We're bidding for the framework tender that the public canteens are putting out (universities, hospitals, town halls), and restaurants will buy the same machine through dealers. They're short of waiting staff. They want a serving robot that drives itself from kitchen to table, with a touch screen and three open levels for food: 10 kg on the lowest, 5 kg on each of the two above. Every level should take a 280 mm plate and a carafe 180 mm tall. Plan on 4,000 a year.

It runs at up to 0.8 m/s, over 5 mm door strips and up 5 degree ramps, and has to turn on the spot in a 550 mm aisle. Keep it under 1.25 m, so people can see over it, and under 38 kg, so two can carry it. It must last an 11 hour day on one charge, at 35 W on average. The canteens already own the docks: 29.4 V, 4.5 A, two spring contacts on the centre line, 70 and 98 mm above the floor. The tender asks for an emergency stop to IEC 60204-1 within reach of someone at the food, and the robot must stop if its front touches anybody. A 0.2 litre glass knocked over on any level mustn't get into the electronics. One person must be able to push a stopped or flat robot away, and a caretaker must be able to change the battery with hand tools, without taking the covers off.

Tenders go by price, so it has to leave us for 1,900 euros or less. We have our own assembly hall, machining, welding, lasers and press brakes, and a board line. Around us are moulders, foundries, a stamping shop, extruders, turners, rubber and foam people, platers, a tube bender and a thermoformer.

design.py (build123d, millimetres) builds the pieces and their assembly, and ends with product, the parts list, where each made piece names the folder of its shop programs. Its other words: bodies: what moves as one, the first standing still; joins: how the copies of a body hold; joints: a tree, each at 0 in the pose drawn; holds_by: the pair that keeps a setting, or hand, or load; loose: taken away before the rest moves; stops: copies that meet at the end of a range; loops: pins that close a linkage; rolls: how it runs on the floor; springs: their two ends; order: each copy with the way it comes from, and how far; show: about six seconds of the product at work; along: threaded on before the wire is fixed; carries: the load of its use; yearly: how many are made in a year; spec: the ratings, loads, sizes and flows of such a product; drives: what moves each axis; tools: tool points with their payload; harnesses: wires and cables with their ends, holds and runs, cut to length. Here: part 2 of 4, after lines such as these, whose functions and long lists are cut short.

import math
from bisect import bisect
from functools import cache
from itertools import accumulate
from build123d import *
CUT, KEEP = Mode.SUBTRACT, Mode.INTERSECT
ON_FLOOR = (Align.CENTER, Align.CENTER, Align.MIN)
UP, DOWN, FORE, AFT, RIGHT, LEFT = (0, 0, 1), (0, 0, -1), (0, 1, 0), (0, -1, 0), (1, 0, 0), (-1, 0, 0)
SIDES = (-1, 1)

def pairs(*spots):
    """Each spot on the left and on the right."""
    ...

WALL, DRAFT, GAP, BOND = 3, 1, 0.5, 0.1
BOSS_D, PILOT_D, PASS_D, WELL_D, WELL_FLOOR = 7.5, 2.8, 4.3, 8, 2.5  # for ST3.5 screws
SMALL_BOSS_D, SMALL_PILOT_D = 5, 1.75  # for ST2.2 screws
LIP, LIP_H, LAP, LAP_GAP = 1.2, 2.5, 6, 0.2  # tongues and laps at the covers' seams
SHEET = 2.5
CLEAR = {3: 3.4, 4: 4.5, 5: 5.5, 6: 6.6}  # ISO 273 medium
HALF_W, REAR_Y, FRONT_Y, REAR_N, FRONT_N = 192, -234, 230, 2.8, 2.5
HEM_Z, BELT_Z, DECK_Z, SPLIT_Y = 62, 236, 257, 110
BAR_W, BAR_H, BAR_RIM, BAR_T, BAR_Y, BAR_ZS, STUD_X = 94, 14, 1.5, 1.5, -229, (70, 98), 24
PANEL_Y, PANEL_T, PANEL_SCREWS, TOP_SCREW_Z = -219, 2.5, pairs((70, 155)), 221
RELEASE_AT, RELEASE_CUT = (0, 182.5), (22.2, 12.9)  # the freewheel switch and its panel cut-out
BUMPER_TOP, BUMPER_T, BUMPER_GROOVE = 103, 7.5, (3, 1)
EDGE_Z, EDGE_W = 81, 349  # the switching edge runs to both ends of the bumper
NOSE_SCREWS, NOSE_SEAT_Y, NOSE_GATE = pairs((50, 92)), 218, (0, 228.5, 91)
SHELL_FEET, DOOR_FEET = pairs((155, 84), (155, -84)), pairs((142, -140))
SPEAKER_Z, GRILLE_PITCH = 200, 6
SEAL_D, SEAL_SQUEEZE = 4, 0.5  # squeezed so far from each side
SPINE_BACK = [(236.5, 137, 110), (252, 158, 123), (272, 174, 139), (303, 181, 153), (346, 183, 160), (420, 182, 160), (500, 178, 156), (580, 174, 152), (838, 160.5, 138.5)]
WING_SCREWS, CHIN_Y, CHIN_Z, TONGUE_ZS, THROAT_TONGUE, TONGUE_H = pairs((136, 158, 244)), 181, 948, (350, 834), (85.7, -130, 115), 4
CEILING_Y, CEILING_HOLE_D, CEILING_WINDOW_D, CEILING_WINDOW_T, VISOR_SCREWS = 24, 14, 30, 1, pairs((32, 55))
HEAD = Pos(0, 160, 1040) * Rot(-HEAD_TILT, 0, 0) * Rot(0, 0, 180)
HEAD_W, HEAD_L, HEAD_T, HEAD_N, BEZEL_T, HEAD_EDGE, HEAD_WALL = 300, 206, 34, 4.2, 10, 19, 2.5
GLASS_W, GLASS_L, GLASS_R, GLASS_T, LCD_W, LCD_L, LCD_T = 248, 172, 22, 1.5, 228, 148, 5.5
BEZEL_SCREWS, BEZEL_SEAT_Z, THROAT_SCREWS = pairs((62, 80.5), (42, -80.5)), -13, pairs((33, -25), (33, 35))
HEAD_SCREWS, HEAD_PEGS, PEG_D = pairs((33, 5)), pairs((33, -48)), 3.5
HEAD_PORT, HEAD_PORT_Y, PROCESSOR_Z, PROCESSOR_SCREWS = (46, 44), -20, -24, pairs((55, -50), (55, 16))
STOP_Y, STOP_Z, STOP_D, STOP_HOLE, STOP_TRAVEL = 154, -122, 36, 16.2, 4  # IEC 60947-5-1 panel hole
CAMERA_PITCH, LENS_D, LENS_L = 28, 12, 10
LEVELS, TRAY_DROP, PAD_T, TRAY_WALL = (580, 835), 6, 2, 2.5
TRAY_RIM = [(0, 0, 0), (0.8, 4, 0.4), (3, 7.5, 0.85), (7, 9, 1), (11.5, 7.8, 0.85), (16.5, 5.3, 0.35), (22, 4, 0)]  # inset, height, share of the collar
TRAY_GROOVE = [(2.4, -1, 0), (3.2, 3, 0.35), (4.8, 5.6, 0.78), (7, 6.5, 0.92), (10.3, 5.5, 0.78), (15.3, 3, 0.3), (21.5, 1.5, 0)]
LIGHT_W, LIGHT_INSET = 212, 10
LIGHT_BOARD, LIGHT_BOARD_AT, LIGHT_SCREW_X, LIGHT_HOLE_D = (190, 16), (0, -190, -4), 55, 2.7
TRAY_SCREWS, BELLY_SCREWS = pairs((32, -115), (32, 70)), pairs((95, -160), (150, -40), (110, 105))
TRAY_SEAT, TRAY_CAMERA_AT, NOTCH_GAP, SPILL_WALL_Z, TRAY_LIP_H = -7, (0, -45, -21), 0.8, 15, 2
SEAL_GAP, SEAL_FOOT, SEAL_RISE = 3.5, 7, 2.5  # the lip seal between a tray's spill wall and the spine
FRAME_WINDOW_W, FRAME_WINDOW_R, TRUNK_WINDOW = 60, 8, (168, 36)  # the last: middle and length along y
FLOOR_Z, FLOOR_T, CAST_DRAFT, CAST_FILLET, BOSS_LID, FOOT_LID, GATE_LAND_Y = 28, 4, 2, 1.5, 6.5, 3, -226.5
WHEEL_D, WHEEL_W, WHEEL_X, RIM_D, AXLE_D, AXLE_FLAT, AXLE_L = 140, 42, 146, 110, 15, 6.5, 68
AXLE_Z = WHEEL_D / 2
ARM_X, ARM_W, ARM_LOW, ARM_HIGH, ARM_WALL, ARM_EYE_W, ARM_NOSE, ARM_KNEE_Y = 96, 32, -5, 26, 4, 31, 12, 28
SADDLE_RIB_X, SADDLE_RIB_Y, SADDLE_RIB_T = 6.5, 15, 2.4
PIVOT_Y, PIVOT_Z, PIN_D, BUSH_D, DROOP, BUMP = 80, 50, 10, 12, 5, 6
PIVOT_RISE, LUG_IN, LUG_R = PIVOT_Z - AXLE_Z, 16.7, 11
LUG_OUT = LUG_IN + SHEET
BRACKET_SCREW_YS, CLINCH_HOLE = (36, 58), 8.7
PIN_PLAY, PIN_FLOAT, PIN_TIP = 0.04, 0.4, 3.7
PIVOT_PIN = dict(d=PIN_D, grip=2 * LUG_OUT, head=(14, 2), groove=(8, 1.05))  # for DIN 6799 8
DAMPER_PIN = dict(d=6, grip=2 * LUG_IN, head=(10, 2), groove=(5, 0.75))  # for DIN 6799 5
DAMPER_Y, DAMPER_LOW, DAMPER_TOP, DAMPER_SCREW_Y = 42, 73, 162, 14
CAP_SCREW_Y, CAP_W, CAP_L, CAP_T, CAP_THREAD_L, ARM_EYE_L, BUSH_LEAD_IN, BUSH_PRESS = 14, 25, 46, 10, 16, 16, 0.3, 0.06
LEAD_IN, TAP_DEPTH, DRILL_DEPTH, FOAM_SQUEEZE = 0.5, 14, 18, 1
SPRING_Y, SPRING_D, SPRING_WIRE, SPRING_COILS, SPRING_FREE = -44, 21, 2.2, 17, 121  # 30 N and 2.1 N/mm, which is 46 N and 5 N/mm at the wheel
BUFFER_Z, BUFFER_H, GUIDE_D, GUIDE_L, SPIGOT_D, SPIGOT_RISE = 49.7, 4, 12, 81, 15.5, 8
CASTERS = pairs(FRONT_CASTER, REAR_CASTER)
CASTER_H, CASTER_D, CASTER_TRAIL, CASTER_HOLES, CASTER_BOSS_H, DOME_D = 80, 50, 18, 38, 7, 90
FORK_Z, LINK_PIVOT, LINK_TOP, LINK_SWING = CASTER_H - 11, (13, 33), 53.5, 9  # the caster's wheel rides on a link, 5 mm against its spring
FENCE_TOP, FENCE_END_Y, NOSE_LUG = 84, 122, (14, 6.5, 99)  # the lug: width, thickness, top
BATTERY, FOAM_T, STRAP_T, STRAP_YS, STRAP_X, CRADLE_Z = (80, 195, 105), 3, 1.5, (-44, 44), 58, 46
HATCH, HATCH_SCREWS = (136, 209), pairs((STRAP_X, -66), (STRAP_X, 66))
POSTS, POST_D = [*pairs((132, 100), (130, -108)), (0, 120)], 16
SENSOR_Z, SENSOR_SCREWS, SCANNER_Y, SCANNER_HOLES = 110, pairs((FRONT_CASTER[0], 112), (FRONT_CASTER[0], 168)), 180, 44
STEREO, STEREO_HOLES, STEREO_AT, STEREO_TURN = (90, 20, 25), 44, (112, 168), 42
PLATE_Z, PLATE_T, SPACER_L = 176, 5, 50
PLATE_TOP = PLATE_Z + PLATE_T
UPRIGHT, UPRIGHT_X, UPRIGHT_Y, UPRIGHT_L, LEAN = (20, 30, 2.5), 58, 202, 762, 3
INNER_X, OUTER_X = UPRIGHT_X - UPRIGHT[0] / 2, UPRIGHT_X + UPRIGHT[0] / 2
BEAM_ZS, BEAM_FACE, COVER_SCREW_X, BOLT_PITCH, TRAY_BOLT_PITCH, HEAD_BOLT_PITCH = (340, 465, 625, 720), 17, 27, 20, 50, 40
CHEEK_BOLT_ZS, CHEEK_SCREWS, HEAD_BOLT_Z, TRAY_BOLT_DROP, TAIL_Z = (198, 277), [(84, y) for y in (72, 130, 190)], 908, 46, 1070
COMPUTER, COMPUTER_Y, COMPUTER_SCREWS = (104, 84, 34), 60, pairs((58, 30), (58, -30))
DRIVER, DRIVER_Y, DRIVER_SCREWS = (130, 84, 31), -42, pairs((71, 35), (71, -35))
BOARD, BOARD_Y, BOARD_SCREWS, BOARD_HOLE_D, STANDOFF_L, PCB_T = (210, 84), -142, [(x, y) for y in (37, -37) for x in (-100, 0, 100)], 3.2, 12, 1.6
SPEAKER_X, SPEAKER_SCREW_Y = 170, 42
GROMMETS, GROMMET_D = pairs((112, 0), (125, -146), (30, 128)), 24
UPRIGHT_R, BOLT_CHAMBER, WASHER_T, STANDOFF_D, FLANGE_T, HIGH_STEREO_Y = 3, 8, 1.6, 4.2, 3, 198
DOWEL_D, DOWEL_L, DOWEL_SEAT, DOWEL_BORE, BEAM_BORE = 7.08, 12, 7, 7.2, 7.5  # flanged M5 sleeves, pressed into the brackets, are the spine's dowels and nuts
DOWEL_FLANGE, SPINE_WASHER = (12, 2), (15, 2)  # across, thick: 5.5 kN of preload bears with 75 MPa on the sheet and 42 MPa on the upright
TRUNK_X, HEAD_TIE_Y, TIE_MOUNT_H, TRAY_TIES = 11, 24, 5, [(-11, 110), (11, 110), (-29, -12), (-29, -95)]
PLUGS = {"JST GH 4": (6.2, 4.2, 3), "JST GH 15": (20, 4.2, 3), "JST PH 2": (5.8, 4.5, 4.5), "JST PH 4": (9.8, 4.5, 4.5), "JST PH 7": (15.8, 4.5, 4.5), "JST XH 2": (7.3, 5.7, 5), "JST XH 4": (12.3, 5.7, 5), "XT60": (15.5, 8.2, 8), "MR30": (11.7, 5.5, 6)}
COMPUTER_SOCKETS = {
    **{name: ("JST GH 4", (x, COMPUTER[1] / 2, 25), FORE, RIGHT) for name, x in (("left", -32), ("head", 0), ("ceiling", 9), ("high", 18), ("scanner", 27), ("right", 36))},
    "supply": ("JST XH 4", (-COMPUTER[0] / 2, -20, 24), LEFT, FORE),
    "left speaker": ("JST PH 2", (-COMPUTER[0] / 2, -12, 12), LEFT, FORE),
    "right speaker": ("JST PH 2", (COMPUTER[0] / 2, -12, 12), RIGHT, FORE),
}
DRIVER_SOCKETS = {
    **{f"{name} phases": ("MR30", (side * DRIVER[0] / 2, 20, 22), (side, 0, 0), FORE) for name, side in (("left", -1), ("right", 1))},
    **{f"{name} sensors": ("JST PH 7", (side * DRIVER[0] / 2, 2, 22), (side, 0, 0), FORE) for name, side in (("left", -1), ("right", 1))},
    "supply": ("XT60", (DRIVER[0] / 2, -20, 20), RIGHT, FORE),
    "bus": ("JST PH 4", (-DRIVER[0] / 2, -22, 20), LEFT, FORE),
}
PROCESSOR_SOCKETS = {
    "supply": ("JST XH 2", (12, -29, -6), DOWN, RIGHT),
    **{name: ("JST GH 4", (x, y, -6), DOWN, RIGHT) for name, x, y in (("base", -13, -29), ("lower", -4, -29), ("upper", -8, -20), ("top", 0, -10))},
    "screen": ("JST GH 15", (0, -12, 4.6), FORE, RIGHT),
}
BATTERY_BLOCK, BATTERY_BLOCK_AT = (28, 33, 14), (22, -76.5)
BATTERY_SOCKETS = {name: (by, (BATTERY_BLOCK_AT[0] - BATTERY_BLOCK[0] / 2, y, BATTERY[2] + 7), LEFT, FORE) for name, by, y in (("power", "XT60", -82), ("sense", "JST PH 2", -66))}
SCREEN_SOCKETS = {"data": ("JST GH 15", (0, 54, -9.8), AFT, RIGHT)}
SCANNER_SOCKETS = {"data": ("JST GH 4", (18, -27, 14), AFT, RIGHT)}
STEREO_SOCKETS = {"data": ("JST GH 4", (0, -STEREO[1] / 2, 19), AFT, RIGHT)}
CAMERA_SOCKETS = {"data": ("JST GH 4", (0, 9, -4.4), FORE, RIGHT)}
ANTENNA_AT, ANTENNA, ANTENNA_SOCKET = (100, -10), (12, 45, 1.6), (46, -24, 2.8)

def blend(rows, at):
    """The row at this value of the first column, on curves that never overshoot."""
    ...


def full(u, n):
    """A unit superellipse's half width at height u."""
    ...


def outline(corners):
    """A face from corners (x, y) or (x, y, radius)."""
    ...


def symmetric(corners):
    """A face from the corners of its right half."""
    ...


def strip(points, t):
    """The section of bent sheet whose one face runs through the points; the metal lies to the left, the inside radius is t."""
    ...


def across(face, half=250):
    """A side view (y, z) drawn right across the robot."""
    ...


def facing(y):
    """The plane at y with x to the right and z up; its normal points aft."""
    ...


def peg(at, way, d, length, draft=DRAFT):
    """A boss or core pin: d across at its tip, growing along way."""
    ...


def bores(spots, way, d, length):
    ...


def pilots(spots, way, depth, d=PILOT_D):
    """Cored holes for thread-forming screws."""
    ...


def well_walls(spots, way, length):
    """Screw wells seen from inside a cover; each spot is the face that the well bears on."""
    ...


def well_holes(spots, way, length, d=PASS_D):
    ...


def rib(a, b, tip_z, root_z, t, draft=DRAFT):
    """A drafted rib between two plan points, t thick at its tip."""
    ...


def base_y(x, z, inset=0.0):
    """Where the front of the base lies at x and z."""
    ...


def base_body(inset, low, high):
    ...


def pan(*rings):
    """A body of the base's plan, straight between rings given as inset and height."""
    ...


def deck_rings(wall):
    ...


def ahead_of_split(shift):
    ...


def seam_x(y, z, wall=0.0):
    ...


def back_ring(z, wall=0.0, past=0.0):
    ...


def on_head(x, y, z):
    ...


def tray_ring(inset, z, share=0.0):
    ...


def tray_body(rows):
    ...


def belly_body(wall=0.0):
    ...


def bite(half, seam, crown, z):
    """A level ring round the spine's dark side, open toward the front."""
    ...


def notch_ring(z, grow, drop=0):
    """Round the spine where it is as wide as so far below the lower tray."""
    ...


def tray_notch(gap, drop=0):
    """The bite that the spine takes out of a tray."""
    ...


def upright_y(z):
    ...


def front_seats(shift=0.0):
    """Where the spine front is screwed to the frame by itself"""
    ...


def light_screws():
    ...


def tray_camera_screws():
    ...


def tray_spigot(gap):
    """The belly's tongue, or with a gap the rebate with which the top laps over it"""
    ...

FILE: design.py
def make_tray_top():
    under = TRAY_GROOVE[-1][1]
    seats = [(x, y, TRAY_SEAT) for x, y in TRAY_SCREWS + BELLY_SCREWS]
    small = light_screws() + tray_camera_screws()
    with BuildPart() as room:
        add(tray_spigot(LAP_GAP))
        add(Solid.extrude(Face(tray_ring(7, -2)), (0, 0, 10)), mode=CUT)
        add(tray_body(TRAY_GROOVE))
        add(Solid.make_loft([notch_ring(-2, SEAL_GAP + 2.4), notch_ring(20, SEAL_GAP + 2.2)], True), mode=CUT)
    with BuildPart() as top:
        add(tray_body(TRAY_RIM))
        wall = Solid.make_loft([notch_ring(3, SEAL_GAP + 3), notch_ring(SPILL_WALL_Z, SEAL_GAP + 1.8)], True)
        add(wall & Solid.make_loft([tray_ring(6, 0), tray_ring(7, 20)], True))  # keeps spills out of the spine
        add(room.part, mode=CUT)
        add(tray_notch(SEAL_GAP), mode=CUT)
        add([rib((-x, y), (x, y), TRAY_SEAT, under + 1, 1.3) for x, y in ((140, -130), (160, -80), (160, -10), (150, 50), (118, 120))])
        add([peg(at, UP, BOSS_D, under + 1 - at[2]) for at in seats] + [peg(at, UP, SMALL_BOSS_D, under + 1 - at[2]) for at in small])
        add(pilots(seats, UP, under - TRAY_SEAT) + [pilots([at], UP, min(under - at[2], 17), SMALL_PILOT_D)[0] for at in small], mode=CUT)
    return top.part


def tray_seal(tray):
    """Its leg is bonded to the spill wall; its lip presses on the spine and sheds what runs down there into the tray"""
    def on_spine(z, grow):
        seam, crown = blend(SPINE_BACK, tray.position.Z + z)
        return bite(seam_x(seam, tray.position.Z + z) + grow, seam - GAP - tray.position.Y, crown - grow - tray.position.Y, z)
    back, tip = SEAL_GAP - BOND, SPILL_WALL_Z + SEAL_RISE
    with BuildPart() as seal:
        add(Solid.make_loft([notch_ring(SEAL_FOOT, back), notch_ring(SPILL_WALL_Z, back), on_spine(tip, 0)], True))
        add(Solid.make_loft([notch_ring(SEAL_FOOT - 1, back - 1), notch_ring(SPILL_WALL_Z - 0.5, back - 1.7), on_spine(tip - LIP, 0.1 - SEAL_SQUEEZE), on_spine(tip + 1, -0.1 - SEAL_SQUEEZE)], True), mode=CUT)
        add(Solid.extrude(Face(tray_ring(1.5, 0)), (0, 0, 20)), mode=KEEP)
    return seal.part


def make_lower_tray_seal():
    return tray_seal(TRAYS[0])


def make_upper_tray_seal():
    return tray_seal(TRAYS[1])


def light_zone(grow):
    """The part of the belly's rear rim that lights up."""
    band = Solid.extrude(facing(-180) * symmetric([(LIGHT_W / 2 - 1 + 4 * grow, -25), (LIGHT_W / 2 + 4 * grow, 5)]), (0, -60, 0))
    return band.cut(Solid.make_loft([tray_ring(LIGHT_INSET + grow - 1, -30), tray_ring(LIGHT_INSET + grow + 1, 10)], True))


def make_tray_belly():
    seats = [(x, y, TRAY_SEAT) for x, y in BELLY_SCREWS]
    with BuildPart() as room:
        add(belly_body(TRAY_WALL))
        add(well_walls(seats, DOWN, 35), mode=CUT)
    with BuildPart() as belly:
        add([belly_body(), tray_spigot(0).cut(tray_notch(SEAL_GAP + 3))])
        add(room.part, mode=CUT)
        add(tray_notch(NOTCH_GAP, 40), mode=CUT)
        add(light_zone(BOND), mode=CUT)
        add(well_holes(seats, DOWN, 40), mode=CUT)
        add(peg(TRAY_CAMERA_AT, DOWN, LENS_D + 1, 25, 3), mode=CUT)
    return belly.part


def make_diffuser():
    with BuildPart() as diffuser:
        add([belly_body(), tray_spigot(0)])
        add(light_zone(0), mode=KEEP)
        add(belly_body(TRAY_WALL), mode=CUT)
    return diffuser.part


def make_tray_pad():
    with BuildPart() as pad:
        with BuildSketch():
            add(Face(tray_ring(TRAY_RIM[-1][0] + 1, 0)))
            with Locations((0, blend(SPINE_BACK, LEVELS[0])[1] + 26)):
                Ellipse(112, 37, mode=CUT)
        extrude(amount=PAD_T)
    return pad.part


# Chassis and suspension

FLOOR_TOP = FLOOR_Z + FLOOR_T
BRACKET_SCREWS = [(side * ARM_X, y) for side in SIDES for y in BRACKET_SCREW_YS]
DAMPER_SCREWS = [(side * ARM_X, DAMPER_Y + way * DAMPER_SCREW_Y) for side in SIDES for way in SIDES]
CASTER_SCREWS = [(x + i * CASTER_HOLES / 2, y + k * CASTER_HOLES / 2) for x, y in CASTERS for i in SIDES for k in SIDES]
DOME_BOSS_Z = CASTER_H + CASTER_BOSS_H
STRAP_SCREWS = pairs(*((STRAP_X, y) for y in STRAP_YS))
SPRING_SEATS = pairs((ARM_X, SPRING_Y))


def bumper_fence():
    """Rises from the chassis's rim behind the bumper and takes its knocks; two lugs take the nose's screws"""
    width, t, top = NOSE_LUG
    with BuildPart() as fence:
        add([rib((side * 9, (FENCE_END_Y + FRONT_Y) / 2), (side * HALF_W, (FENCE_END_Y + FRONT_Y) / 2), FENCE_TOP, CRADLE_Z + 2, FRONT_Y - FENCE_END_Y, 3) for side in SIDES])
        add(pan((10.9, CRADLE_Z), (9.5, FENCE_TOP + 1)), mode=CUT)
        add([rib((x - width / 2, NOSE_SEAT_Y + 0.3 - t / 2), (x + width / 2, NOSE_SEAT_Y + 0.3 - t / 2), top, FLOOR_TOP - 1, t, DRAFT) for x, _ in NOSE_SCREWS])
        add(pan((15.2, FLOOR_TOP - 2), (6.3, HEM_Z - 2), (7, top + 1)), mode=KEEP)
    return fence.part


@cache
def chassis_casting():
    towers = [(SHELL_FEET + DOOR_FEET, HEM_Z, 16, FOOT_LID), (SENSOR_SCREWS, SENSOR_Z - SHEET, 13, BOSS_LID), (STRAP_SCREWS + HATCH_SCREWS, CRADLE_Z, 13, BOSS_LID), (SPRING_SEATS, BUFFER_Z, 16, 4)]  # spots, top, across, lid
    tower_foot = lambda top: CASTER_H if top > CASTER_H else FLOOR_Z
    half_x, half_y = BATTERY[0] / 2 + 5.5, BATTERY[1] / 2 + 5.5
    gate_land = lambda wall: across(outline([(GATE_LAND_Y + wall, HEM_Z + 1), (GATE_LAND_Y + wall + 0.5, HEM_Z - 24), (-250, HEM_Z - 24), (-250, HEM_Z + 1)]))
    with BuildPart() as chassis:
        add(pan((17, FLOOR_Z), (12.5, FLOOR_TOP + 0.5), (4.5, HEM_Z - GAP)))
        add(gate_land(0), mode=CUT)  # a straight stretch of the rim for the die's gate
        add(pan((18, FLOOR_TOP), (15.8, FLOOR_TOP + CAST_FILLET), (7.7, HEM_Z + GAP)).cut(gate_land(3.5)), mode=CUT)
        with BuildSketch(Plane.XY.offset(FLOOR_TOP - 1)):  # battery well and floor ribs
            RectangleRounded(2 * half_x, 2 * half_y, 11)
        extrude(amount=CRADLE_Z - FLOOR_TOP + 1, taper=CAST_DRAFT)
        stop = ARM_X - LUG_OUT - GAP  # two ribs end at each pivot bracket and set it square
        ribs = [((-x, y), (x, y)) for x, y in ((ARM_X, SPRING_Y), (stop, STRAP_YS[1]), (stop, HATCH_SCREWS[-1][1]))] + [((0, 2 - half_y), (0, -208)), ((0, 136), (0, 204))]
        add([rib(a, b, CRADLE_Z - 4, FLOOR_TOP - 1, 2.5, CAST_DRAFT) for a, b in ribs])
        add([peg((x, y, CASTER_H + FLOOR_T), DOWN, DOME_D + 7, CASTER_H - FLOOR_Z + 1, CAST_DRAFT) for x, y in CASTERS])
        add([peg((x, y, DOME_BOSS_Z), DOWN, 10.5, 4, 8) for x, y in CASTER_SCREWS])
        add([peg((x, y, top), DOWN, d, top - tower_foot(top) - 2, CAST_DRAFT) for spots, top, d, _ in towers for x, y in spots])
        add([dome.fillet(2, [dome.edges().sort_by(Axis.Z)[-1]]) for dome in (peg((x, y, CASTER_H), DOWN, DOME_D, CASTER_H, CAST_DRAFT) for x, y in CASTERS)], mode=CUT)
        add([peg((x, y, top - lid), DOWN, d - 6, top - tower_foot(top), CAST_DRAFT) for spots, top, d, lid in towers for x, y in spots], mode=CUT)
        fillet(chassis.faces().filter_by(Plane.XY).filter_by_position(Axis.Z, FLOOR_TOP - 0.01, FLOOR_TOP + 0.01).edges().sort_by(SortBy.LENGTH)[:-2], CAST_FILLET)
        add(bumper_fence())
        with BuildSketch(Plane.XY.offset(FLOOR_Z - 1)):  # the battery and the wheels with their axles come out downward
            RectangleRounded(BATTERY[0] + 4, BATTERY[1] + 4, 6)
        extrude(amount=CRADLE_Z - FLOOR_Z + 2, taper=CAST_DRAFT, mode=CUT)
        with BuildSketch(Plane.XY.offset(FLOOR_Z - 1)):
            inner, outer, end = WHEEL_X - WHEEL_W / 2 - 3, WHEEL_X + WHEEL_W / 2 + 3, WHEEL_D / 2 + 2
            half = [(WHEEL_X - AXLE_L - 3, 26, 6), (inner, 26, 4), (inner, end, 8), (outer, end, 8)]
            add([outline([(side * x, way * y, r) for way in SIDES for x, y, r in half[::way]]) for side in SIDES])
        extrude(amount=FLOOR_T + 2, taper=CAST_DRAFT, mode=CUT)
    return chassis.part


def make_chassis():
    with BuildPart() as chassis:
        add(chassis_casting())
        with Locations([(x, NOSE_SEAT_Y + 1, FENCE_TOP + 1) for x, _ in NOSE_SCREWS]):
            Box(NOSE_LUG[0] + 3, 2, 30, align=ON_FLOOR, mode=CUT)
        holes = ((CASTER_SCREWS, DOME_BOSS_Z, 5), (SENSOR_SCREWS, SENSOR_Z - SHEET, 5), (STRAP_SCREWS + HATCH_SCREWS, CRADLE_Z, 5), (POSTS + BRACKET_SCREWS, FLOOR_TOP, CLEAR[6]), (SHELL_FEET + DOOR_FEET, HEM_Z, PASS_D))
        add([hole for spots, top, d in holes for hole in bores([(x, y, top) for x, y in spots], DOWN, d, 8)] + bores([(x, NOSE_SEAT_Y, z) for x, z in NOSE_SCREWS], AFT, 4, 8), mode=CUT)
    return chassis.part


def arm_casting():
    """A channel over the axle, with the spring's seat behind; ahead its floor slopes down to the pivot. Origin on the wheel's axle"""
    floor = ARM_LOW + ARM_WALL
    trough = lambda r, low: symmetric([(r + (0.2 - low) * 0.035, low), (r - (r - 0.2) * 0.035, r, r)])

    def hull(wall, draft):
        rear, front, keel = SPRING_Y - 17 + wall, PIVOT_Y + ARM_NOSE - wall, PIVOT_RISE - ARM_NOSE + wall
        with BuildPart() as body:
            with BuildSketch(Plane.XY.offset(keel)):
                add(symmetric([(ARM_W / 2 - wall, y, 3) for y in (rear, front)]))
            extrude(amount=ARM_HIGH - keel, taper=-draft)
            with BuildSketch(Plane.YZ):
                add(outline([(rear - 5, keel), (PIVOT_Y - 8 + wall / 4, keel), (ARM_KNEE_Y + wall / 4, ARM_LOW + wall, 8 + wall), (rear - 5, ARM_LOW + wall)]))
            extrude(amount=ARM_W, both=True, mode=CUT)
        return body.part
    outside, pocket = hull(0, DRAFT), hull(ARM_WALL, CAST_DRAFT)
    bed = [edge for face in pocket.faces() if face.normal_at().Z < -0.5 for edge in face.edges()]
    pocket = pocket.solid().fillet(CAST_FILLET, [edge for edge in bed if bed.count(edge) == 1])
    with BuildPart() as arm:
        add(outside)
        add(pocket, mode=CUT)
        with BuildSketch(Plane.YZ):
            add(trough(AXLE_D / 2 + ARM_WALL, floor - 1))
        extrude(amount=ARM_W / 2 - 2, both=True)
        add([peg((0, way * CAP_SCREW_Y, 9), DOWN, 12, 11, CAST_DRAFT) for way in SIDES])
        with Locations(pairs((SADDLE_RIB_X, 0, 0))):  # two ribs carry the pull of the cap's screws over the axle
            add(rib((0, -SADDLE_RIB_Y), (0, SADDLE_RIB_Y), ARM_HIGH, floor - 1, SADDLE_RIB_T, CAST_DRAFT))
        add(peg((0, SPRING_Y, SPIGOT_RISE), DOWN, SPIGOT_D, 10, CAST_DRAFT))  # spigot for the spring
        with BuildSketch(Plane.YZ):
            add(trough(AXLE_D / 2, ARM_LOW - 1))
        extrude(amount=ARM_W, both=True, mode=CUT)
        add([peg((0, way * CAP_SCREW_Y, 10), DOWN, 3.8, 16, 1.5) for way in SIDES] + [peg((0, SPRING_Y, SPIGOT_RISE - ARM_WALL), DOWN, 6, 10, 3)], mode=CUT)
    return arm.part


def make_swing_arm():
    with BuildPart() as arm:
        add(arm_casting())
        with Locations(pairs((ARM_EYE_W / 2 + 2, PIVOT_Y, 0))):
            Box(4, 2 * ARM_EYE_L, WHEEL_D, mode=CUT)
        with Locations((0, PIVOT_Y, PIVOT_RISE)):
            Cylinder(BUSH_D / 2, 2 * ARM_W, rotation=(0, 90, 0), mode=CUT)
        chamfer([e for e in arm.edges().filter_by(GeomType.CIRCLE) if e.is_closed and abs(abs(e.arc_center.X) - ARM_EYE_W / 2) < 0.01], BUSH_LEAD_IN)
        with Locations((0, DAMPER_Y, DAMPER_LOW - AXLE_Z)):
            Cylinder(DAMPER_PIN["d"] / 2, 2 * ARM_W, rotation=(0, 90, 0), mode=CUT)
        add(bores([(0, way * CAP_SCREW_Y, ARM_LOW) for way in SIDES], UP, 6, CAP_THREAD_L), mode=CUT)
    return arm.part


def clevis(half, flank, eye_z, eye_d, screw_ys, screw_d):
    """A sheet channel that stands on z = 0, with an eye above the origin through both flanks."""
    with BuildPart() as bracket:
        with BuildSketch(Plane.XZ):
            add(strip([(-half, 2 * eye_z), (-half, 0), (half, 0), (half, 2 * eye_z)], SHEET))
        extrude(amount=PIVOT_Y, both=True)
        with BuildSketch(Plane.YZ):
            add(outline(flank))
            with Locations((0, eye_z)):
                Circle(eye_d / 2, mode=CUT)
        extrude(amount=half + 1, both=True, mode=KEEP)
        add(bores([(0, y, 0) for y in screw_ys], UP, screw_d, SHEET), mode=CUT)
    return bracket.part


def make_pivot_bracket():
    """Carries a swing arm's pin on the chassis floor"""
    eye, screws = PIVOT_Z - FLOOR_TOP, [y - PIVOT_Y for y in BRACKET_SCREW_YS]
    tail = screws[0] - 10
    return clevis(LUG_OUT, [(tail, -1), (LUG_R, -1), (LUG_R, eye + LUG_R, 8), (-5, eye + LUG_R, 8), (tail, 14, 3)], eye, PIN_D, screws, CLINCH_HOLE)


def make_damper_bracket():
    """Hangs a damper under the frame plate"""
    eye, end = PLATE_Z - DAMPER_TOP, DAMPER_SCREW_Y + 7
    return clevis(LUG_IN, [(-end, -1), (end, -1), (end, eye + 8, 8), (-end, eye + 8, 8)], eye, DAMPER_PIN["d"], (-DAMPER_SCREW_Y, DAMPER_SCREW_Y), CLEAR[5])


def make_axle_cap():
    """Presses on the axle's flat"""
    with BuildPart() as cap:
        with BuildSketch():
            Rectangle(CAP_W, CAP_L)
            with Locations([(0, way * CAP_SCREW_Y) for way in SIDES]):
                Circle(CLEAR[6] / 2, mode=CUT)
        extrude(amount=CAP_T)
    return cap.part


def clevis_pin(d, grip, head, groove):
    """Origin under the head."""
    with BuildPart() as pin:
        Cylinder((d - PIN_PLAY) / 2, grip + PIN_FLOAT + PIN_TIP, align=ON_FLOOR)
        with Locations((0, 0, -head[1])):
            Cylinder(head[0] / 2, head[1], align=ON_FLOOR)
        chamfer(pin.edges().sort_by(Axis.Z)[-1], LEAD_IN)
        with BuildSketch(Plane.XY.offset(grip + PIN_FLOAT)):
            Circle(d)
            Circle(groove[0] / 2, mode=CUT)
        extrude(amount=groove[1], mode=CUT)
    return pin.part


def make_pivot_pin():
    return clevis_pin(**PIVOT_PIN)


def make_damper_pin():
    return clevis_pin(**DAMPER_PIN)


def tapped_hole(at, way, d=6, pitch=1):
    """A blind tapped hole with its deeper drilling and the drill's point."""
    core = (d - pitch) / 2
    section = outline([(0, 0), (d / 2, 0), (d / 2, TAP_DEPTH), (core, TAP_DEPTH), (core, DRILL_DEPTH), (0, DRILL_DEPTH + core / math.tan(math.radians(59)))])
    return Solid.revolve(Plane.XZ * section, 360, Axis.Z).moved(Plane(at, z_dir=way).location)


def make_frame_post():
    with BuildPart() as post:
        Cylinder(POST_D / 2, PLATE_Z - FLOOR_TOP, align=ON_FLOOR)
        chamfer(post.edges().filter_by(GeomType.CIRCLE), LEAD_IN)
        add([tapped_hole((0, 0, 0), UP), tapped_hole((0, 0, PLATE_Z - FLOOR_TOP), DOWN)], mode=CUT)
    return post.part


def make_spring_guide():
    with BuildPart() as guide:
        Cylinder(GUIDE_D / 2, GUIDE_L, align=ON_FLOOR)
        chamfer(guide.edges().filter_by(GeomType.CIRCLE), LEAD_IN)
        add(tapped_hole((0, 0, GUIDE_L), DOWN), mode=CUT)
    return guide.part


SPRING_Z = AXLE_Z + ARM_LOW + ARM_WALL


def make_wheel_spring():
    with BuildPart() as spring:
        Cylinder(SPRING_D / 2, PLATE_Z - SPRING_Z, align=ON_FLOOR)
        Hole(SPRING_D / 2 - SPRING_WIRE)
    return spring.part


BATTERY_Z = FLOOR_Z + FOAM_T
BATTERY_TOP = BATTERY_Z + BATTERY[2]
STRAP_Z = BATTERY_TOP + FOAM_T - FOAM_SQUEEZE


def make_battery_hatch():
    with BuildPart() as hatch:
        with BuildSketch():
            add(symmetric([(40, -HATCH[1] / 2, 8), (HATCH[0] / 2, 24 - HATCH[1] / 2, 8), (HATCH[0] / 2, HATCH[1] / 2 - 24, 8), (40, HATCH[1] / 2, 8)]))
            with Locations(HATCH_SCREWS):
                Circle(CLEAR[5] / 2, mode=CUT)
        extrude(amount=SHEET)
    return hatch.part


def make_battery_pad():
    with BuildPart() as pad:
        with BuildSketch():
            RectangleRounded(BATTERY[0] - 6, 2 * STRAP_YS[1] + 28, 5)
        extrude(amount=FOAM_T)
    return pad.part


def make_battery_strap():
    half = BATTERY[0] / 2 + 3
    with BuildPart() as strap:
        with BuildSketch(Plane.XZ):
            add(strip([(-STRAP_X - 9, CRADLE_Z), (-half, CRADLE_Z), (-half, STRAP_Z), (half, STRAP_Z), (half, CRADLE_Z), (STRAP_X + 9, CRADLE_Z)], STRAP_T))
        extrude(amount=11, both=True)
        add(bores(pairs((STRAP_X, 0, CRADLE_Z)), UP, CLEAR[5], 3), mode=CUT)
    return strap.part


# Frame

STEREOS = [Pos(side * STEREO_AT[0], STEREO_AT[1], SENSOR_Z) * Rot(0, 0, -side * STEREO_TURN) for side in SIDES]
STEREO_SCREWS = [tuple((place * Pos(side * STEREO_HOLES / 2, 0)).position)[:2] for place in STEREOS for side in SIDES]
SCANNER_SCREWS = pairs(*((SCANNER_HOLES / 2, SCANNER_Y + way * SCANNER_HOLES / 2) for way in SIDES))
UNIT_SCREWS = [*((x, COMPUTER_Y + y) for x, y in COMPUTER_SCREWS), *((x, DRIVER_Y + y) for x, y in DRIVER_SCREWS), *pairs((SPEAKER_X, SPEAKER_SCREW_Y), (SPEAKER_X, -SPEAKER_SCREW_Y))]
STANDOFFS = [(x, BOARD_Y + y) for x, y in BOARD_SCREWS]


def make_sensor_plate():
    with BuildPart() as plate:
        with BuildSketch(Plane.XY.offset(SENSOR_Z - SHEET)):
            add(symmetric([(48, 150, 5), (66, 102, 5), (90, 102, 5), (146, 146, 5), (82, 207, 5)]))
            for spots, d in ((SENSOR_SCREWS, CLEAR[5]), (STEREO_SCREWS + SCANNER_SCREWS, CLEAR[3])):
                with Locations(spots):
                    Circle(d / 2, mode=CUT)
        extrude(amount=SHEET)
    return plate.part


def make_frame_plate():
    face_y, (tab_x, tab_z), inset = PANEL_Y + PANEL_T, PANEL_SCREWS[1], WALL + 0.8
    root = face_y + 2 * PLATE_T
    brow = [(x, base_y(x, PLATE_Z, inset)) for x in (168, 156, 140, 112, 80, 42, 0)]
    brow += [(-x, y) for x, y in brow[-2::-1]]
    with BuildPart() as plate:
        with BuildSketch(Plane.XY.offset(PLATE_Z)):
            with BuildLine():
                for k in range(0, len(brow) - 2, 2):
                    ThreePointArc(brow[k : k + 3])
                Line(brow[-1], brow[0])
            make_face()
            add(symmetric([(tab_x - 9, -190, 4), (tab_x - 9, root), (tab_x + 9, root), (tab_x + 9, -190, 4), (118, -190, 10), (143, -162, 10), (143, -62, 5), (180, -54, 5), (180, 54, 5), (143, 62, 5), (143, 135)]))
            with Locations((0, DRIVER_Y), (0, COMPUTER_Y)):
                RectangleRounded(70, 50, 10, mode=CUT)
            for spots, d in ((POSTS + SPRING_SEATS, CLEAR[6]), (GROMMETS, GROMMET_D), (pairs(*CHEEK_SCREWS) + DAMPER_SCREWS, 5), (UNIT_SCREWS, 4), (STANDOFFS, STANDOFF_D)):
                with Locations(spots):
                    Circle(d / 2, mode=CUT)
        extrude(amount=PLATE_T)
        with BuildSketch(*(Plane.YZ.offset(x) for x, _ in PANEL_SCREWS)):
            add(strip([(root, PLATE_TOP), (face_y, PLATE_TOP), (face_y, tab_z - 10)], PLATE_T))
        extrude(amount=9, both=True)
        add(bores([(x, face_y, z) for x, z in PANEL_SCREWS], FORE, 4, 6), mode=CUT)
    return plate.part


def bolt_pair(z, pitch):
    """Two bolts on an upright's centre line."""
    return [(upright_y(z + way * pitch / 2), z + way * pitch / 2) for way in SIDES]


CHEEK_BOLTS = [(upright_y(z), z) for z in CHEEK_BOLT_ZS]
TRAY_BOLTS = [at for level in LEVELS for at in bolt_pair(level - TRAY_DROP - TRAY_BOLT_DROP, TRAY_BOLT_PITCH)]
HEAD_BOLTS = bolt_pair(HEAD_BOLT_Z, HEAD_BOLT_PITCH)
BEAM_BOLTS = [(upright_y(z), z + way * BOLT_PITCH / 2) for z in BEAM_ZS for way in SIDES]
FRAME_BOLTS = BEAM_BOLTS + TRAY_BOLTS + HEAD_BOLTS
SPINE = Pos(0, UPRIGHT_Y, PLATE_TOP) * Rot(LEAN, 0, 0)
UPRIGHT_HOLES = {d: [tuple((SPINE.inverse() * Pos(0, y, z)).position) for y, z in spots] for d, spots in ((DOWEL_BORE, CHEEK_BOLTS + TRAY_BOLTS + HEAD_BOLTS), (BEAM_BORE, BEAM_BOLTS))}
TRAYS = [Pos(0, upright_y(level) - upright_y(LEVELS[0]), level - TRAY_DROP) for level in LEVELS]


def upright_section():
    """Three chambers: the two webs take the bolts' squeeze"""
    width, depth, wall = UPRIGHT
    outer = (depth - BOLT_CHAMBER) / 2 - 2 * wall
    with BuildSketch() as section:
        RectangleRounded(width, depth, UPRIGHT_R)
        RectangleRounded(width - 2 * wall, BOLT_CHAMBER, UPRIGHT_R - wall, mode=CUT)
        with Locations([(0, way * (depth - outer - 2 * wall) / 2) for way in SIDES]):
            RectangleRounded(width - 2 * wall, outer, UPRIGHT_R - wall, mode=CUT)
    return section.sketch


def make_upright():
    with BuildPart() as upright:
        with BuildSketch(Plane.XY.offset(-5)):
            add(upright_section())
        extrude(amount=UPRIGHT_L + 5)
        split(bisect_by=Plane.XY.rotated((-LEAN, 0, 0)))
        for d, spots in UPRIGHT_HOLES.items():
            with Locations(spots):
                Cylinder(d / 2, 2 * UPRIGHT[0], rotation=(0, 90, 0), mode=CUT)
    return upright.part


def make_spine_dowel():
    """Origin under the flange, which bears on the back of the bracket; the neck is knurled"""
    with BuildPart() as dowel:
        Cylinder(DOWEL_D / 2, DOWEL_L, align=ON_FLOOR)
        chamfer(dowel.edges().sort_by(Axis.Z)[-1], BUSH_LEAD_IN)
        with Locations((0, 0, -DOWEL_FLANGE[1])):
            Cylinder(DOWEL_FLANGE[0] / 2, DOWEL_FLANGE[1], align=ON_FLOOR)
        Hole(2.5)
    return dowel.part


def make_right_cheek():
    with BuildPart() as cheek:
        with BuildSketch(facing(212)):
            add(strip([(OUTER_X, 300), (OUTER_X, PLATE_TOP), (OUTER_X + 26, PLATE_TOP)], SHEET))
        extrude(amount=152)
        with BuildSketch(Plane.YZ):
            add(outline([(60, 170), (212, 170), (212, 240, 20), (207, 287, 6), (181, 287, 6), (132, 226, 30), (60, 200, 4)]))
        extrude(amount=100, mode=KEEP)
        with BuildSketch(Plane.XY.offset(PLATE_TOP)):
            add(outline([(OUTER_X + 8, 213), (OUTER_X + 28, 200), (OUTER_X + 28, 213)]))
            with Locations(CHEEK_SCREWS):
                Circle(CLEAR[5] / 2)
        extrude(amount=SHEET, mode=CUT)
        add(bores([(OUTER_X, y, z) for y, z in CHEEK_BOLTS], RIGHT, DOWEL_SEAT, 3), mode=CUT)
    return cheek.part


def make_left_cheek():
    with BuildPart() as cheek:
        add(make_right_cheek())
        mirror(about=Plane.YZ, mode=Mode.REPLACE)
    return cheek.part

def channel(web, tips):
    """The section of a sheet channel that fits between the uprights."""
    return strip([(INNER_X, tips), (INNER_X, web), (-INNER_X, web), (-INNER_X, tips)], SHEET)


def tie_slots(x, y):
    """Two slots that leave a bridge along y for a cable tie."""
    return [Pos(x + side * 5, y) * symmetric([(2, -5, 1.5), (2, 5, 1.5)]) for side in SIDES]


def make_cross_beam():
    with BuildPart() as beam:
        with BuildSketch():
            add(channel(0, -BEAM_FACE - 11))
        extrude(amount=BOLT_PITCH, both=True)
        with BuildSketch(Plane.XZ):
            add(tie_slots(-TRUNK_X, 0) + tie_slots(TRUNK_X, 0))
            with Locations(pairs((COVER_SCREW_X, 0))):
                Circle(CLEAR[4] / 2)
        extrude(amount=SHEET, mode=CUT)
        with Locations([(0, -BEAM_FACE, way * BOLT_PITCH / 2) for way in SIDES]):
            Cylinder(DOWEL_SEAT / 2, 3 * INNER_X, rotation=(0, 90, 0), mode=CUT)
    return beam.part


def make_tray_frame():
    """Two arms folded down from a web whose windows leave the cross beams"""
    with BuildPart() as frame:
        with BuildSketch(facing(205)):
            add(channel(TRAY_SEAT, -90))
        extrude(amount=340)
        with BuildSketch(Plane.YZ):
            add(outline([(-135, 0), (-135, -21, 3), (50, -35, 40), (108, -50, 30), (167, -50, 6), (171, -82, 5), (205, -82, 5), (205, 0)]))
        extrude(amount=INNER_X + 1, both=True, mode=KEEP)
        with BuildSketch(Plane.XY.offset(TRAY_SEAT)):
            for y, length in ((TRAY_CAMERA_AT[1], 44), (24, 44), TRUNK_WINDOW):
                with Locations((0, y)):
                    RectangleRounded(FRAME_WINDOW_W, length, FRAME_WINDOW_R)
            add([slot for at in TRAY_TIES for slot in tie_slots(*at)])
            with Locations(TRAY_SCREWS):
                Circle(PASS_D / 2)
            with Locations(pairs((STEREO_HOLES / 2, HIGH_STEREO_Y))):
                Circle(CLEAR[3] / 2)
        extrude(amount=-SHEET, mode=CUT)
        with Locations([(0, y, z - TRAYS[0].position.Z) for y, z in TRAY_BOLTS[:2]]):
            Cylinder(DOWEL_SEAT / 2, 3 * INNER_X, rotation=(0, 90, 0), mode=CUT)
    return frame.part


def make_head_bracket():
    """In the head's frame: the head's seat, two legs to the uprights, a level tail for the visor and an upright chin for the spine front"""
    local = lambda x, y, z: tuple((HEAD.inverse() * Pos(x, y, z)).position)
    half, seat_sum = INNER_X - 2 * SHEET - 3, sum(on_head(0, 0, -HEAD_T)[1:])
    knee, jaw = local(0, seat_sum - TAIL_Z, TAIL_Z)[1], local(0, CHIN_Y, seat_sum - CHIN_Y)[1]
    bolts = [local(0, y, z) for y, z in HEAD_BOLTS]
    foot = [local(0, HEAD_BOLTS[0][0] + way * 13, HEAD_BOLTS[0][1] - 11)[1:] for way in SIDES]
    tail, top = Plane(HEAD.inverse() * Pos(0, 0, TAIL_Z)), THROAT_SCREWS[-1][1] + 10
    with BuildPart() as bracket:
        with BuildSketch(facing(top)):
            add(channel(-HEAD_T, -125))
        extrude(amount=top + 58)
        with BuildSketch(Plane.YZ):
            add(outline([(top, -20), (top, -HEAD_T - 16, 4), (-40, -70, 30), (-58, -86), (-58, -20)]))
        extrude(amount=INNER_X + 1, both=True, mode=KEEP)
        with BuildSketch(Plane.YZ.offset(INNER_X - SHEET), Plane.YZ.offset(-INNER_X)):
            add(outline([(-58, -86), (*foot[0], 5), (*foot[1], 5), (-58, -46)]))
        extrude(amount=SHEET)
        with BuildSketch(Plane.YZ):
            add(strip([local(0, VISOR_SCREWS[0][1] - 8, TAIL_Z)[1:], (knee, -HEAD_T), (jaw, -HEAD_T), local(0, CHIN_Y, CHIN_Z - 8)[1:]], SHEET))
        extrude(amount=half, both=True)
        with BuildSketch(Plane.XY.offset(-HEAD_T)):
            with Locations((0, HEAD_PORT_Y)):
                RectangleRounded(*HEAD_PORT, 5)
            with Locations(HEAD_SCREWS + THROAT_SCREWS):
                Circle(CLEAR[4] / 2)
            with Locations(HEAD_PEGS):
                Circle(PEG_D / 2 + 0.1)
            add(tie_slots(-TRUNK_X, HEAD_TIE_Y) + tie_slots(TRUNK_X, HEAD_TIE_Y))
        extrude(amount=-SHEET, mode=CUT)
        with BuildSketch(tail):
            with Locations(VISOR_SCREWS):
                Circle(PASS_D / 2)
            with Locations((0, VISOR_SCREWS[0][1])):
                RectangleRounded(44, 32, 5)
        extrude(amount=-SHEET, mode=CUT)
        add([hole.moved(HEAD.inverse()) for hole in bores(front_seats()[-2:], AFT, CLEAR[4], SHEET + 1)], mode=CUT)
        with Locations(bolts):
            Cylinder(DOWEL_SEAT / 2, 3 * INNER_X, rotation=(0, 90, 0), mode=CUT)
    return bracket.part


# Made electrics


def make_contact_bar():
    with BuildPart() as bar:
        with BuildSketch():
            RectangleRounded(BAR_W - 2 * BAR_RIM, BAR_H - 2 * BAR_RIM, 2)
            with Locations(pairs((STUD_X, 0))):
                Circle(1.5, mode=CUT)  # flush clinch studs
        extrude(amount=BAR_T)
    return bar.part


def make_power_board():
    with BuildPart() as board:
        with BuildSketch():
            Rectangle(*BOARD)
            with Locations(BOARD_SCREWS):
                Circle(BOARD_HOLE_D / 2, mode=CUT)
        extrude(amount=PCB_T)
    return board.part


def make_light_board():
    with BuildPart() as board:
        with BuildSketch():
            Rectangle(*LIGHT_BOARD)
            with Locations(pairs((LIGHT_SCREW_X, 0))):
                Circle(LIGHT_HOLE_D / 2, mode=CUT)
        extrude(amount=PCB_T)
    return board.part


# Bought units


def turned(*corners):
    """A part from its half section (radius, z)."""
    with BuildPart() as part:
        with BuildSketch(Plane.XZ):
            add(outline(corners))
        revolve(axis=Axis.Z)
    return part.part


def ring(inner, outer, low, high):
    return turned((inner / 2, low), (outer / 2, low), (outer / 2, high), (inner / 2, high))


def socket_mouths(sockets):
    """The pockets that the plugs go into."""
    return [Solid.extrude(Plane(at, x_dir=row, z_dir=out) * Face.make_rect(PLUGS[by][0] + 0.4, PLUGS[by][1] + 0.4), Vector(out) * -PLUGS[by][2]) for by, at, out, row in sockets.values()]


def make_hub_stator():
    """Axle and wound stack of the hub motor; z points outboard, the flat faces -y."""
    with BuildPart() as stator:
        with BuildSketch():
            Circle(46)
            with PolarLocations(40, 27):
                Rectangle(16, 3, mode=CUT)
        extrude(amount=9, both=True)
        add(ring(62, 86, -12, 12))  # windings
        add([ring(24, 54, 2, 13), ring(24, 54, -13, -2)], mode=CUT)
        add(turned((4.5, -AXLE_L), (AXLE_D / 2 - LEAD_IN, -AXLE_L), (AXLE_D / 2, LEAD_IN - AXLE_L), (AXLE_D / 2, 19), (0, 19), (0, 2 - AXLE_L), (4.5, 2 - AXLE_L)))
        with Locations((0, -AXLE_FLAT - 2, ARM_X - WHEEL_X)):
            Box(AXLE_D, 4, 26.4, mode=CUT)
    return stator.part


def make_hub_rotor():
    """Rim with its magnets, and the screwed side cover."""
    half, r = WHEEL_W / 2, RIM_D / 2
    with BuildPart() as rotor:
        add(turned((0, half + 1), (20, half + 1), (r - 6, half - 3), (r, half - 1), (r, 1 - half), (r - 10, 1 - half), (21, -half - 1), (19, -27), (8, -27), (8, -25), (14, -25), (14, -24), (16, -24), (16, -15), (19, -15),
                   (21, -18), (46.5, -16), (46.5, 15), (21, 18), (19, 10), (16, 10), (16, 19), (14, 19), (14, 20), (0, 20)))
        with BuildSketch(Plane.XY.offset(1 - half)):
            with PolarLocations(r - 5, 6):
                Circle(3)
        extrude(amount=-1.5)
    return rotor.part


def make_hub_bearing():
    return ring(AXLE_D + 0.06, 32, 0, 9)


def make_tyre():
    half = WHEEL_W / 2
    with BuildPart() as tyre:
        add(turned((RIM_D / 2, -half), (WHEEL_D / 2, -half, 7), (WHEEL_D / 2, half, 7), (RIM_D / 2, half)))
        add([ring(WHEEL_D - 4, WHEEL_D + 2, z - 1, z + 1) for z in (-6, 6)], mode=CUT)
        with BuildSketch(Plane.XY.offset(9), Plane.XY.offset(-half)):
            with PolarLocations(WHEEL_D / 2, 30, 3):
                Rectangle(4, 2)
        extrude(amount=half - 9, mode=CUT)
    return tyre.part


def make_caster_plate():
    with BuildPart() as plate:
        with BuildSketch(Plane.XY.offset(CASTER_H)):
            RectangleRounded(50, 50, 5)
            with GridLocations(CASTER_HOLES, CASTER_HOLES, 2, 2):
                Circle(CLEAR[5] / 2, mode=CUT)
        extrude(amount=-SHEET)
        add(turned((0, CASTER_H - 13), (7, CASTER_H - 13), (7, CASTER_H - 11.05), (4, CASTER_H - 11.05), (4, CASTER_H - 7), (17, CASTER_H - 7, 2), (17, CASTER_H - 1), (0, CASTER_H - 1)))
    return plate.part


def make_caster_fork():
    y, z = LINK_PIVOT
    with BuildPart() as fork:
        with BuildSketch(Plane.XY.offset(FORK_Z)):
            Circle(18)
            add(symmetric([(13.3, -CASTER_TRAIL - 9, 6), (13.3, 0)]))
            Circle(4.05, mode=CUT)
        extrude(amount=3.95)
        with BuildSketch(Plane.YZ.offset(11.3), Plane.YZ.offset(-13.3)):
            add(outline([(12, FORK_Z), (-16, FORK_Z), (y - 5, z - 6, 4), (y + 6, z - 6, 4)]))
        extrude(amount=2)
        with Locations((0, y, z)):
            Cylinder(2.5, 28, rotation=(0, 90, 0))
    return fork.part


def make_caster_link():
    (y, z), hub_y, hub_z = LINK_PIVOT, -CASTER_TRAIL, CASTER_D / 2
    with BuildPart() as link:
        with BuildSketch(Plane.YZ.offset(9.3), Plane.YZ.offset(-11.1)):
            add(outline([(hub_y - 8, LINK_TOP), (hub_y - 8, hub_z - 9, 6), (y + 6, z - 5, 4), (y + 6, z + 5, 4), (hub_y + 8, LINK_TOP)]))
            with Locations(LINK_PIVOT):
                Circle(2.55, mode=CUT)
        extrude(amount=1.8)
        with Locations((0, hub_y, LINK_TOP - 1.8)):
            Box(20, 16, 1.8, align=ON_FLOOR)
        with Locations((0, hub_y, hub_z)):
            Cylinder(3, 22, rotation=(0, 90, 0))
        with BuildSketch(Plane.YZ.offset(11.1), Plane.YZ.offset(-13.1)):
            with Locations((hub_y, hub_z)):
                RegularPolygon(5, 6)
        extrude(amount=2)
    return link.part


def make_caster_spring():
    return ring(4, 16, LINK_TOP, FORK_Z)


def damper_eye(width):
    with BuildPart() as eye:
        Cylinder(7, 12, rotation=(0, 90, 0))
        Cylinder(5, width, rotation=(0, 90, 0))
        Cylinder(DAMPER_PIN["d"] / 2 + 0.01, width, rotation=(0, 90, 0), mode=CUT)
    return eye.part


def make_damper_tube():
    """Origin in the upper eye."""
    with BuildPart() as tube:
        add(damper_eye(28))
        add(turned((0, -4), (4, -4), (4, -10), (8, -10, 1.5), (8, -60, 1), (2.05, -60), (2.05, -52), (6.05, -52), (6.05, -16), (0, -16)))
    return tube.part


def make_damper_rod():
    """Origin in the lower eye."""
    with BuildPart() as rod:
        add(damper_eye(25))
        add(turned((0, 4), (4, 4), (4, 13), (2, 13), (2, 52), (6, 52), (6, 58), (0, 58)))
    return rod.part


def make_caster_wheel():
    r = CASTER_D / 2
    return turned((3.05, -9), (8, -9), (9, -6), (16, -6), (17, -9), (r, -9, 4), (r, 9, 4), (17, 9), (16, 6), (9, 6), (8, 9), (3.05, 9))


def make_pivot_bush():
    """As bought: pressed into the arm's 12 H7 eye, its bore closes to a running fit on the pin."""
    r, bore = (BUSH_D + BUSH_PRESS) / 2, (PIN_D + BUSH_PRESS) / 2 + 0.01
    return turned((bore, -1), (8, -1), (8, 0), (r, 0), (r, 4.6), (r - 0.4, 5), (bore, 5))


def make_buffer():
    return turned((0, -BUFFER_H), (5.05, -BUFFER_H), (6, 0), (0, 0))


def make_grommet():
    r = GROMMET_D / 2
    return turned((r - 2, -1.5, 1), (r + 3, -1.5), (r + 3, 0), (r, 0), (r, PLATE_T), (r + 3, PLATE_T), (r + 3, PLATE_T + 1.5), (r - 2, PLATE_T + 1.5, 1))


def make_edge_guard():
    """Lines the trunk's window in a tray frame."""
    window = lambda grow: (FRAME_WINDOW_W + 2 * grow, TRUNK_WINDOW[1] + 2 * grow, FRAME_WINDOW_R + grow)
    with BuildPart() as guard:
        with BuildSketch(Plane.XY.offset(-SHEET)):
            RectangleRounded(*window(0))
        extrude(amount=SHEET)
        with BuildSketch(Plane.XY, Plane.XY.offset(-SHEET - 1)):
            RectangleRounded(*window(1.5))
        extrude(amount=1)
        with BuildSketch():
            RectangleRounded(*window(-1))
        extrude(amount=2 * SHEET, both=True, mode=CUT)
    return guard.part


def blanking_plug(d):
    return turned((0, 0), (d / 2, 0), (d / 2, -2.5), (d / 2 + 0.25, -2.5), (d / 2, -4), (d / 2 - 0.5, -5), (d / 2 - 1.5, -5), (d / 2 - 1.5, -1.5), (0, -1.5))


def make_tie_mount():
    with BuildPart() as mount:
        Box(19, 19, 1.5, align=ON_FLOOR)
        Box(6, 10, TIE_MOUNT_H, align=ON_FLOOR)
        with Locations((0, 0, 1.5)):
            Box(8, 5.5, 2, align=ON_FLOOR, mode=CUT)
    return mount.part


def make_battery():
    _, (x, y, z), _, _ = BATTERY_SOCKETS["power"]
    with BuildPart() as battery:
        Box(*BATTERY, align=ON_FLOOR)
        fillet(battery.edges(), 4)
        with Locations((*BATTERY_BLOCK_AT, BATTERY[2])):
            Box(*BATTERY_BLOCK, align=ON_FLOOR)
        add(socket_mouths(BATTERY_SOCKETS), mode=CUT)
        add([Plane((x, y + way * 3.6, z), z_dir=RIGHT) * ring(3.5, 5.5, 1, 9) for way in SIDES])  # XT60 sleeves
    return battery.part


def flanged_case(size, screws, sockets):
    """A finned aluminium case with two mounting flanges."""
    with BuildPart() as case:
        Box(*size, align=ON_FLOOR)
        with BuildSketch():
            RectangleRounded(2 * abs(screws[0][0]) + 10, size[1], 3)
            with Locations(screws):
                Circle(CLEAR[4] / 2, mode=CUT)
        extrude(amount=FLANGE_T)
        with Locations(pairs(*((x, 0, size[2]) for x in range(26, int(size[0] / 2) - 2, 5)))):
            Box(2.5, size[1], 7, mode=CUT)
        add(socket_mouths(sockets), mode=CUT)
    return case.part


def make_computer():
    return flanged_case(COMPUTER, COMPUTER_SCREWS, COMPUTER_SOCKETS)


def make_motor_driver():
    _, (x, y, z), _, _ = DRIVER_SOCKETS["supply"]
    with BuildPart() as driver:
        add(flanged_case(DRIVER, DRIVER_SCREWS, DRIVER_SOCKETS))
        add([peg((x - 1, y + way * 3.6, z), LEFT, 3.5, 8, 0) for way in SIDES])  # XT60 pins
    return driver.part


def make_speaker():
    with BuildPart() as speaker:
        Box(20, 70, 34, align=ON_FLOOR)
        fillet(speaker.edges().filter_by(Axis.X).group_by(Axis.Z)[-1], 4)
        with BuildSketch():
            RectangleRounded(14, 2 * SPEAKER_SCREW_Y + 12, 4)
            with Locations([(0, way * SPEAKER_SCREW_Y) for way in SIDES]):
                Circle(CLEAR[4] / 2, mode=CUT)
        extrude(amount=FLANGE_T)
        with BuildSketch(Plane.YZ.offset(10)):
            with Locations((0, SPEAKER_Z - PLATE_TOP)):
                SlotOverall(56, 24)
        extrude(amount=-4, taper=50, mode=CUT)
    return speaker.part


def make_scanner():
    with BuildPart() as scanner:
        with BuildSketch():
            RectangleRounded(54, 54, 5)
        extrude(amount=26)
        add(turned((0, 26), (26, 26), (26, 36), (23, 62, 3), (0, 62)))
        add(bores([(x, y - SCANNER_Y, 0) for x, y in SCANNER_SCREWS], UP, 3, 7) + socket_mouths(SCANNER_SOCKETS), mode=CUT)
    return scanner.part


def make_stereo_camera():
    with BuildPart() as camera:
        Box(*STEREO, align=ON_FLOOR)
        fillet(camera.edges().filter_by(Axis.Y), 6)
        add([peg((x, STEREO[1] / 2 - 1.5, STEREO[2] / 2), FORE, 6, 2, 40) for x in (-30, 0, 30)], mode=CUT)
        add(bores(pairs((STEREO_HOLES / 2, 0, 0)), UP, 3, 7) + socket_mouths(STEREO_SOCKETS), mode=CUT)
    return camera.part


def make_board_camera():
    with BuildPart() as camera:
        with BuildSketch():
            RectangleRounded(CAMERA_PITCH + 6, 20, 2)
            with Locations(pairs((CAMERA_PITCH / 2, 0))):
                Circle(1.2, mode=CUT)
        extrude(amount=-PCB_T)
        Cylinder(LENS_D / 2, LENS_L, align=ON_FLOOR)
        with Locations((0, 0, -7.2)):
            Box(18, 18, 6, align=ON_FLOOR)
        add([peg((0, 0, LENS_L - 1), UP, 5, 2, 50), *socket_mouths(CAMERA_SOCKETS)], mode=CUT)
    return camera.part


def make_switching_edge():
    with BuildPart() as edge:
        add(base_body(-3.3, EDGE_Z - 6, EDGE_Z + 6))
        add(base_body(-BOND, EDGE_Z - 7, EDGE_Z + 7), mode=CUT)
        add(ahead_of_split(6), mode=KEEP)
        Box(EDGE_W, 2 * (FRONT_Y + BUMPER_T), BELT_Z, align=ON_FLOOR, mode=KEEP)
    return edge.part


def make_deck_seal():
    """A sponge cord over the spine's foot, from one end of the shell's tongue to the other; the deck's edge squeezes it, and spills run off at the flanks."""
    off = SEAL_D / 2 - SEAL_SQUEEZE
    rings, inset = deck_rings(WALL + off)[1:], WALL + SEAL_SQUEEZE
    feet = [back_ring((ring @ 0).Z, -off, -off).edges().filter_by(GeomType.BSPLINE)[0].trim(0, 0.5) for ring in rings]
    right = [Vector((HALF_W - inset) * full(y / (FRONT_Y - inset), FRONT_N), y, BELT_Z + off - LAP_GAP) for y in range(SPLIT_Y + 1, SPLIT_Y + 16, 7)]
    right += [foot.distance_to_with_closest_points(ring)[1] for foot, ring in zip(feet, rings)] + [feet[-1] @ t for t in (0.4, 0.55, 0.7, 0.9)]
    path = Edge.make_spline([*right, *(Vector(-p.X, p.Y, p.Z) for p in right[::-1])]).trim(0, 0.55)
    with BuildPart() as seal:
        with BuildSketch(Plane(path @ 0, z_dir=path % 0)):
            Circle(SEAL_D / 2)
        sweep(path=path)
        split(bisect_by=Plane.YZ)
        mirror(about=Plane.YZ)
    return seal.part


def make_screen():
    with BuildPart() as screen:
        with BuildSketch():
            RectangleRounded(GLASS_W, GLASS_L, GLASS_R)
        extrude(amount=-GLASS_T)
        with BuildSketch(Plane.XY.offset(-GLASS_T)):
            RectangleRounded(LCD_W, LCD_L, 2)
        extrude(amount=-LCD_T)
        with BuildSketch():
            Rectangle(217, 136)  # 10.1 inch active area
        extrude(amount=-0.2, mode=CUT)
        with Locations((0, 58, -GLASS_T - LCD_T - 2.5)):
            Box(34, 8, 6)
        add(socket_mouths(SCREEN_SOCKETS), mode=CUT)
    return screen.part


def make_processor():
    with BuildPart() as board:
        with BuildSketch():
            with Locations((0, -17)):
                RectangleRounded(120, 76, 3)
            with Locations(PROCESSOR_SCREWS):
                Circle(PASS_D / 2, mode=CUT)
        extrude(amount=PCB_T)
        with Locations((0, -32, PCB_T)):  # shield can
            Box(60, 40, 6, align=ON_FLOOR)
        with Locations((0, HEAD_PORT_Y, -6)):
            Box(38, 30, 6, align=ON_FLOOR)
        add(peg(ANTENNA_SOCKET, DOWN, 2, 2, 0))
        add(socket_mouths(PROCESSOR_SOCKETS), mode=CUT)
    return board.part


def make_antenna():
    with BuildPart() as antenna:
        Box(*ANTENNA, align=ON_FLOOR)
    return antenna.part


def make_stop_switch():
    """The panel's face is at z = 0."""
    return turned((0, -20), (7.5, -20), (7.5, -10), (8, -10), (8, 0), (11, 0), (11, 3), (5.05, 3), (5.05, -STOP_TRAVEL - 3), (0, -STOP_TRAVEL - 3))


def make_stop_mushroom():
    return turned((0, -3), (5, -3), (5, 8), (STOP_D / 2, 8), (STOP_D / 2, 16, 3), (8, 18.5, 20), (0, 18.5))


def make_power_switch():
    with BuildPart() as switch:
        Box(21, 15, 2, align=ON_FLOOR)
        with Locations((0, 0, -11)):
            Box(19, 12.7, 11, align=ON_FLOOR)
        with Locations(pairs((3.5, 0, -17.1))):
            Box(0.8, 4.8, 6.1, align=ON_FLOOR)
        with BuildSketch(Plane.XZ):
            add(outline([(-7.85, 2), (8.3, 2), (8.3, 5.1), (-8.3, 3.1)]))
        extrude(amount=5, both=True)
    return switch.part


def make_freewheel_switch():
    width, height = (v - 0.2 for v in RELEASE_CUT)
    with BuildPart() as switch:
        Box(width + 2, height + 2, 2, align=ON_FLOOR)
        with Locations((0, 0, -11)):
            Box(width, height, 11, align=ON_FLOOR)
        with BuildSketch(Plane.XY.offset(-11)):
            with GridLocations(2.6, 0, 8, 1):
                Rectangle(0.8, 2)
        extrude(amount=-4)
        with BuildSketch(Plane.YZ):
            add(outline([(-5, 2), (5, 2), (5, 5), (-5, 3)]))
        extrude(amount=9, both=True)
        with BuildSketch(Plane.XZ):  # its two spring catches
            add(symmetric([(width / 2, -8), (width / 2 + 0.6, -PANEL_T - 0.05)]))
        extrude(amount=2.5, both=True)
    return switch.part


def make_charge_socket():
    return turned((0, -13), (3.25, -13), (3.25, -8), (4, -8), (4, 0), (5, 0), (5, 2), (2.8, 2), (2.8, -9), (1.05, -9), (1.05, 1), (0, 1))


# Fasteners


def button_screw(d, length):
    """ISO 7380."""
    r, h = 0.875 * d if d == 6 else 0.95 * d, 0.55 * d
    with BuildPart() as screw:
        add(turned((0, -length), (0.38 * d, -length), (d / 2, 0.12 * d - length), (d / 2, 0), (r, 0), (r, 0.15 * h), (0.8 * r, 0.8 * h, 0.5 * d), (0.45 * r, h), (0, h)))
        with BuildSketch(Plane.XY.offset(h)):
            RegularPolygon(0.36 * d, 6)
        extrude(amount=-0.7 * h, mode=CUT)
    return screw.part


def tapping_screw(d, length):
    """Pan head, cross recess, for plastics."""
    r, h = 0.95 * d, 0.83 * d
    with BuildPart() as screw:
        add(turned((0, -length), (0.1 * d, -length), (d / 2, 0.8 * d - length), (d / 2, 0), (r, 0), (r, 0.58 * h), (0.66 * r, h), (0, h)))
        with BuildSketch(Plane.XY.offset(h)):
            Rectangle(d, 0.22 * d)
            Rectangle(0.22 * d, d)
        extrude(amount=-0.54 * h, mode=CUT)
    return screw.part


def nut(d, flats, height):
    with BuildPart() as part:
        with BuildSketch():
            RegularPolygon(flats / 2, 6, major_radius=False)
            Circle(d / 2, mode=CUT)
        extrude(amount=height)
    return part.part


def make_deck_spacer():
    with BuildPart() as spacer:
        with BuildSketch():
            RegularPolygon(6.5, 6, major_radius=False)
        extrude(amount=SPACER_L)
        add(peg((0, 0, 0), DOWN, 6, 15, 0))
        add(bores([(0, 0, SPACER_L)], DOWN, 6, 15), mode=CUT)
    return spacer.part
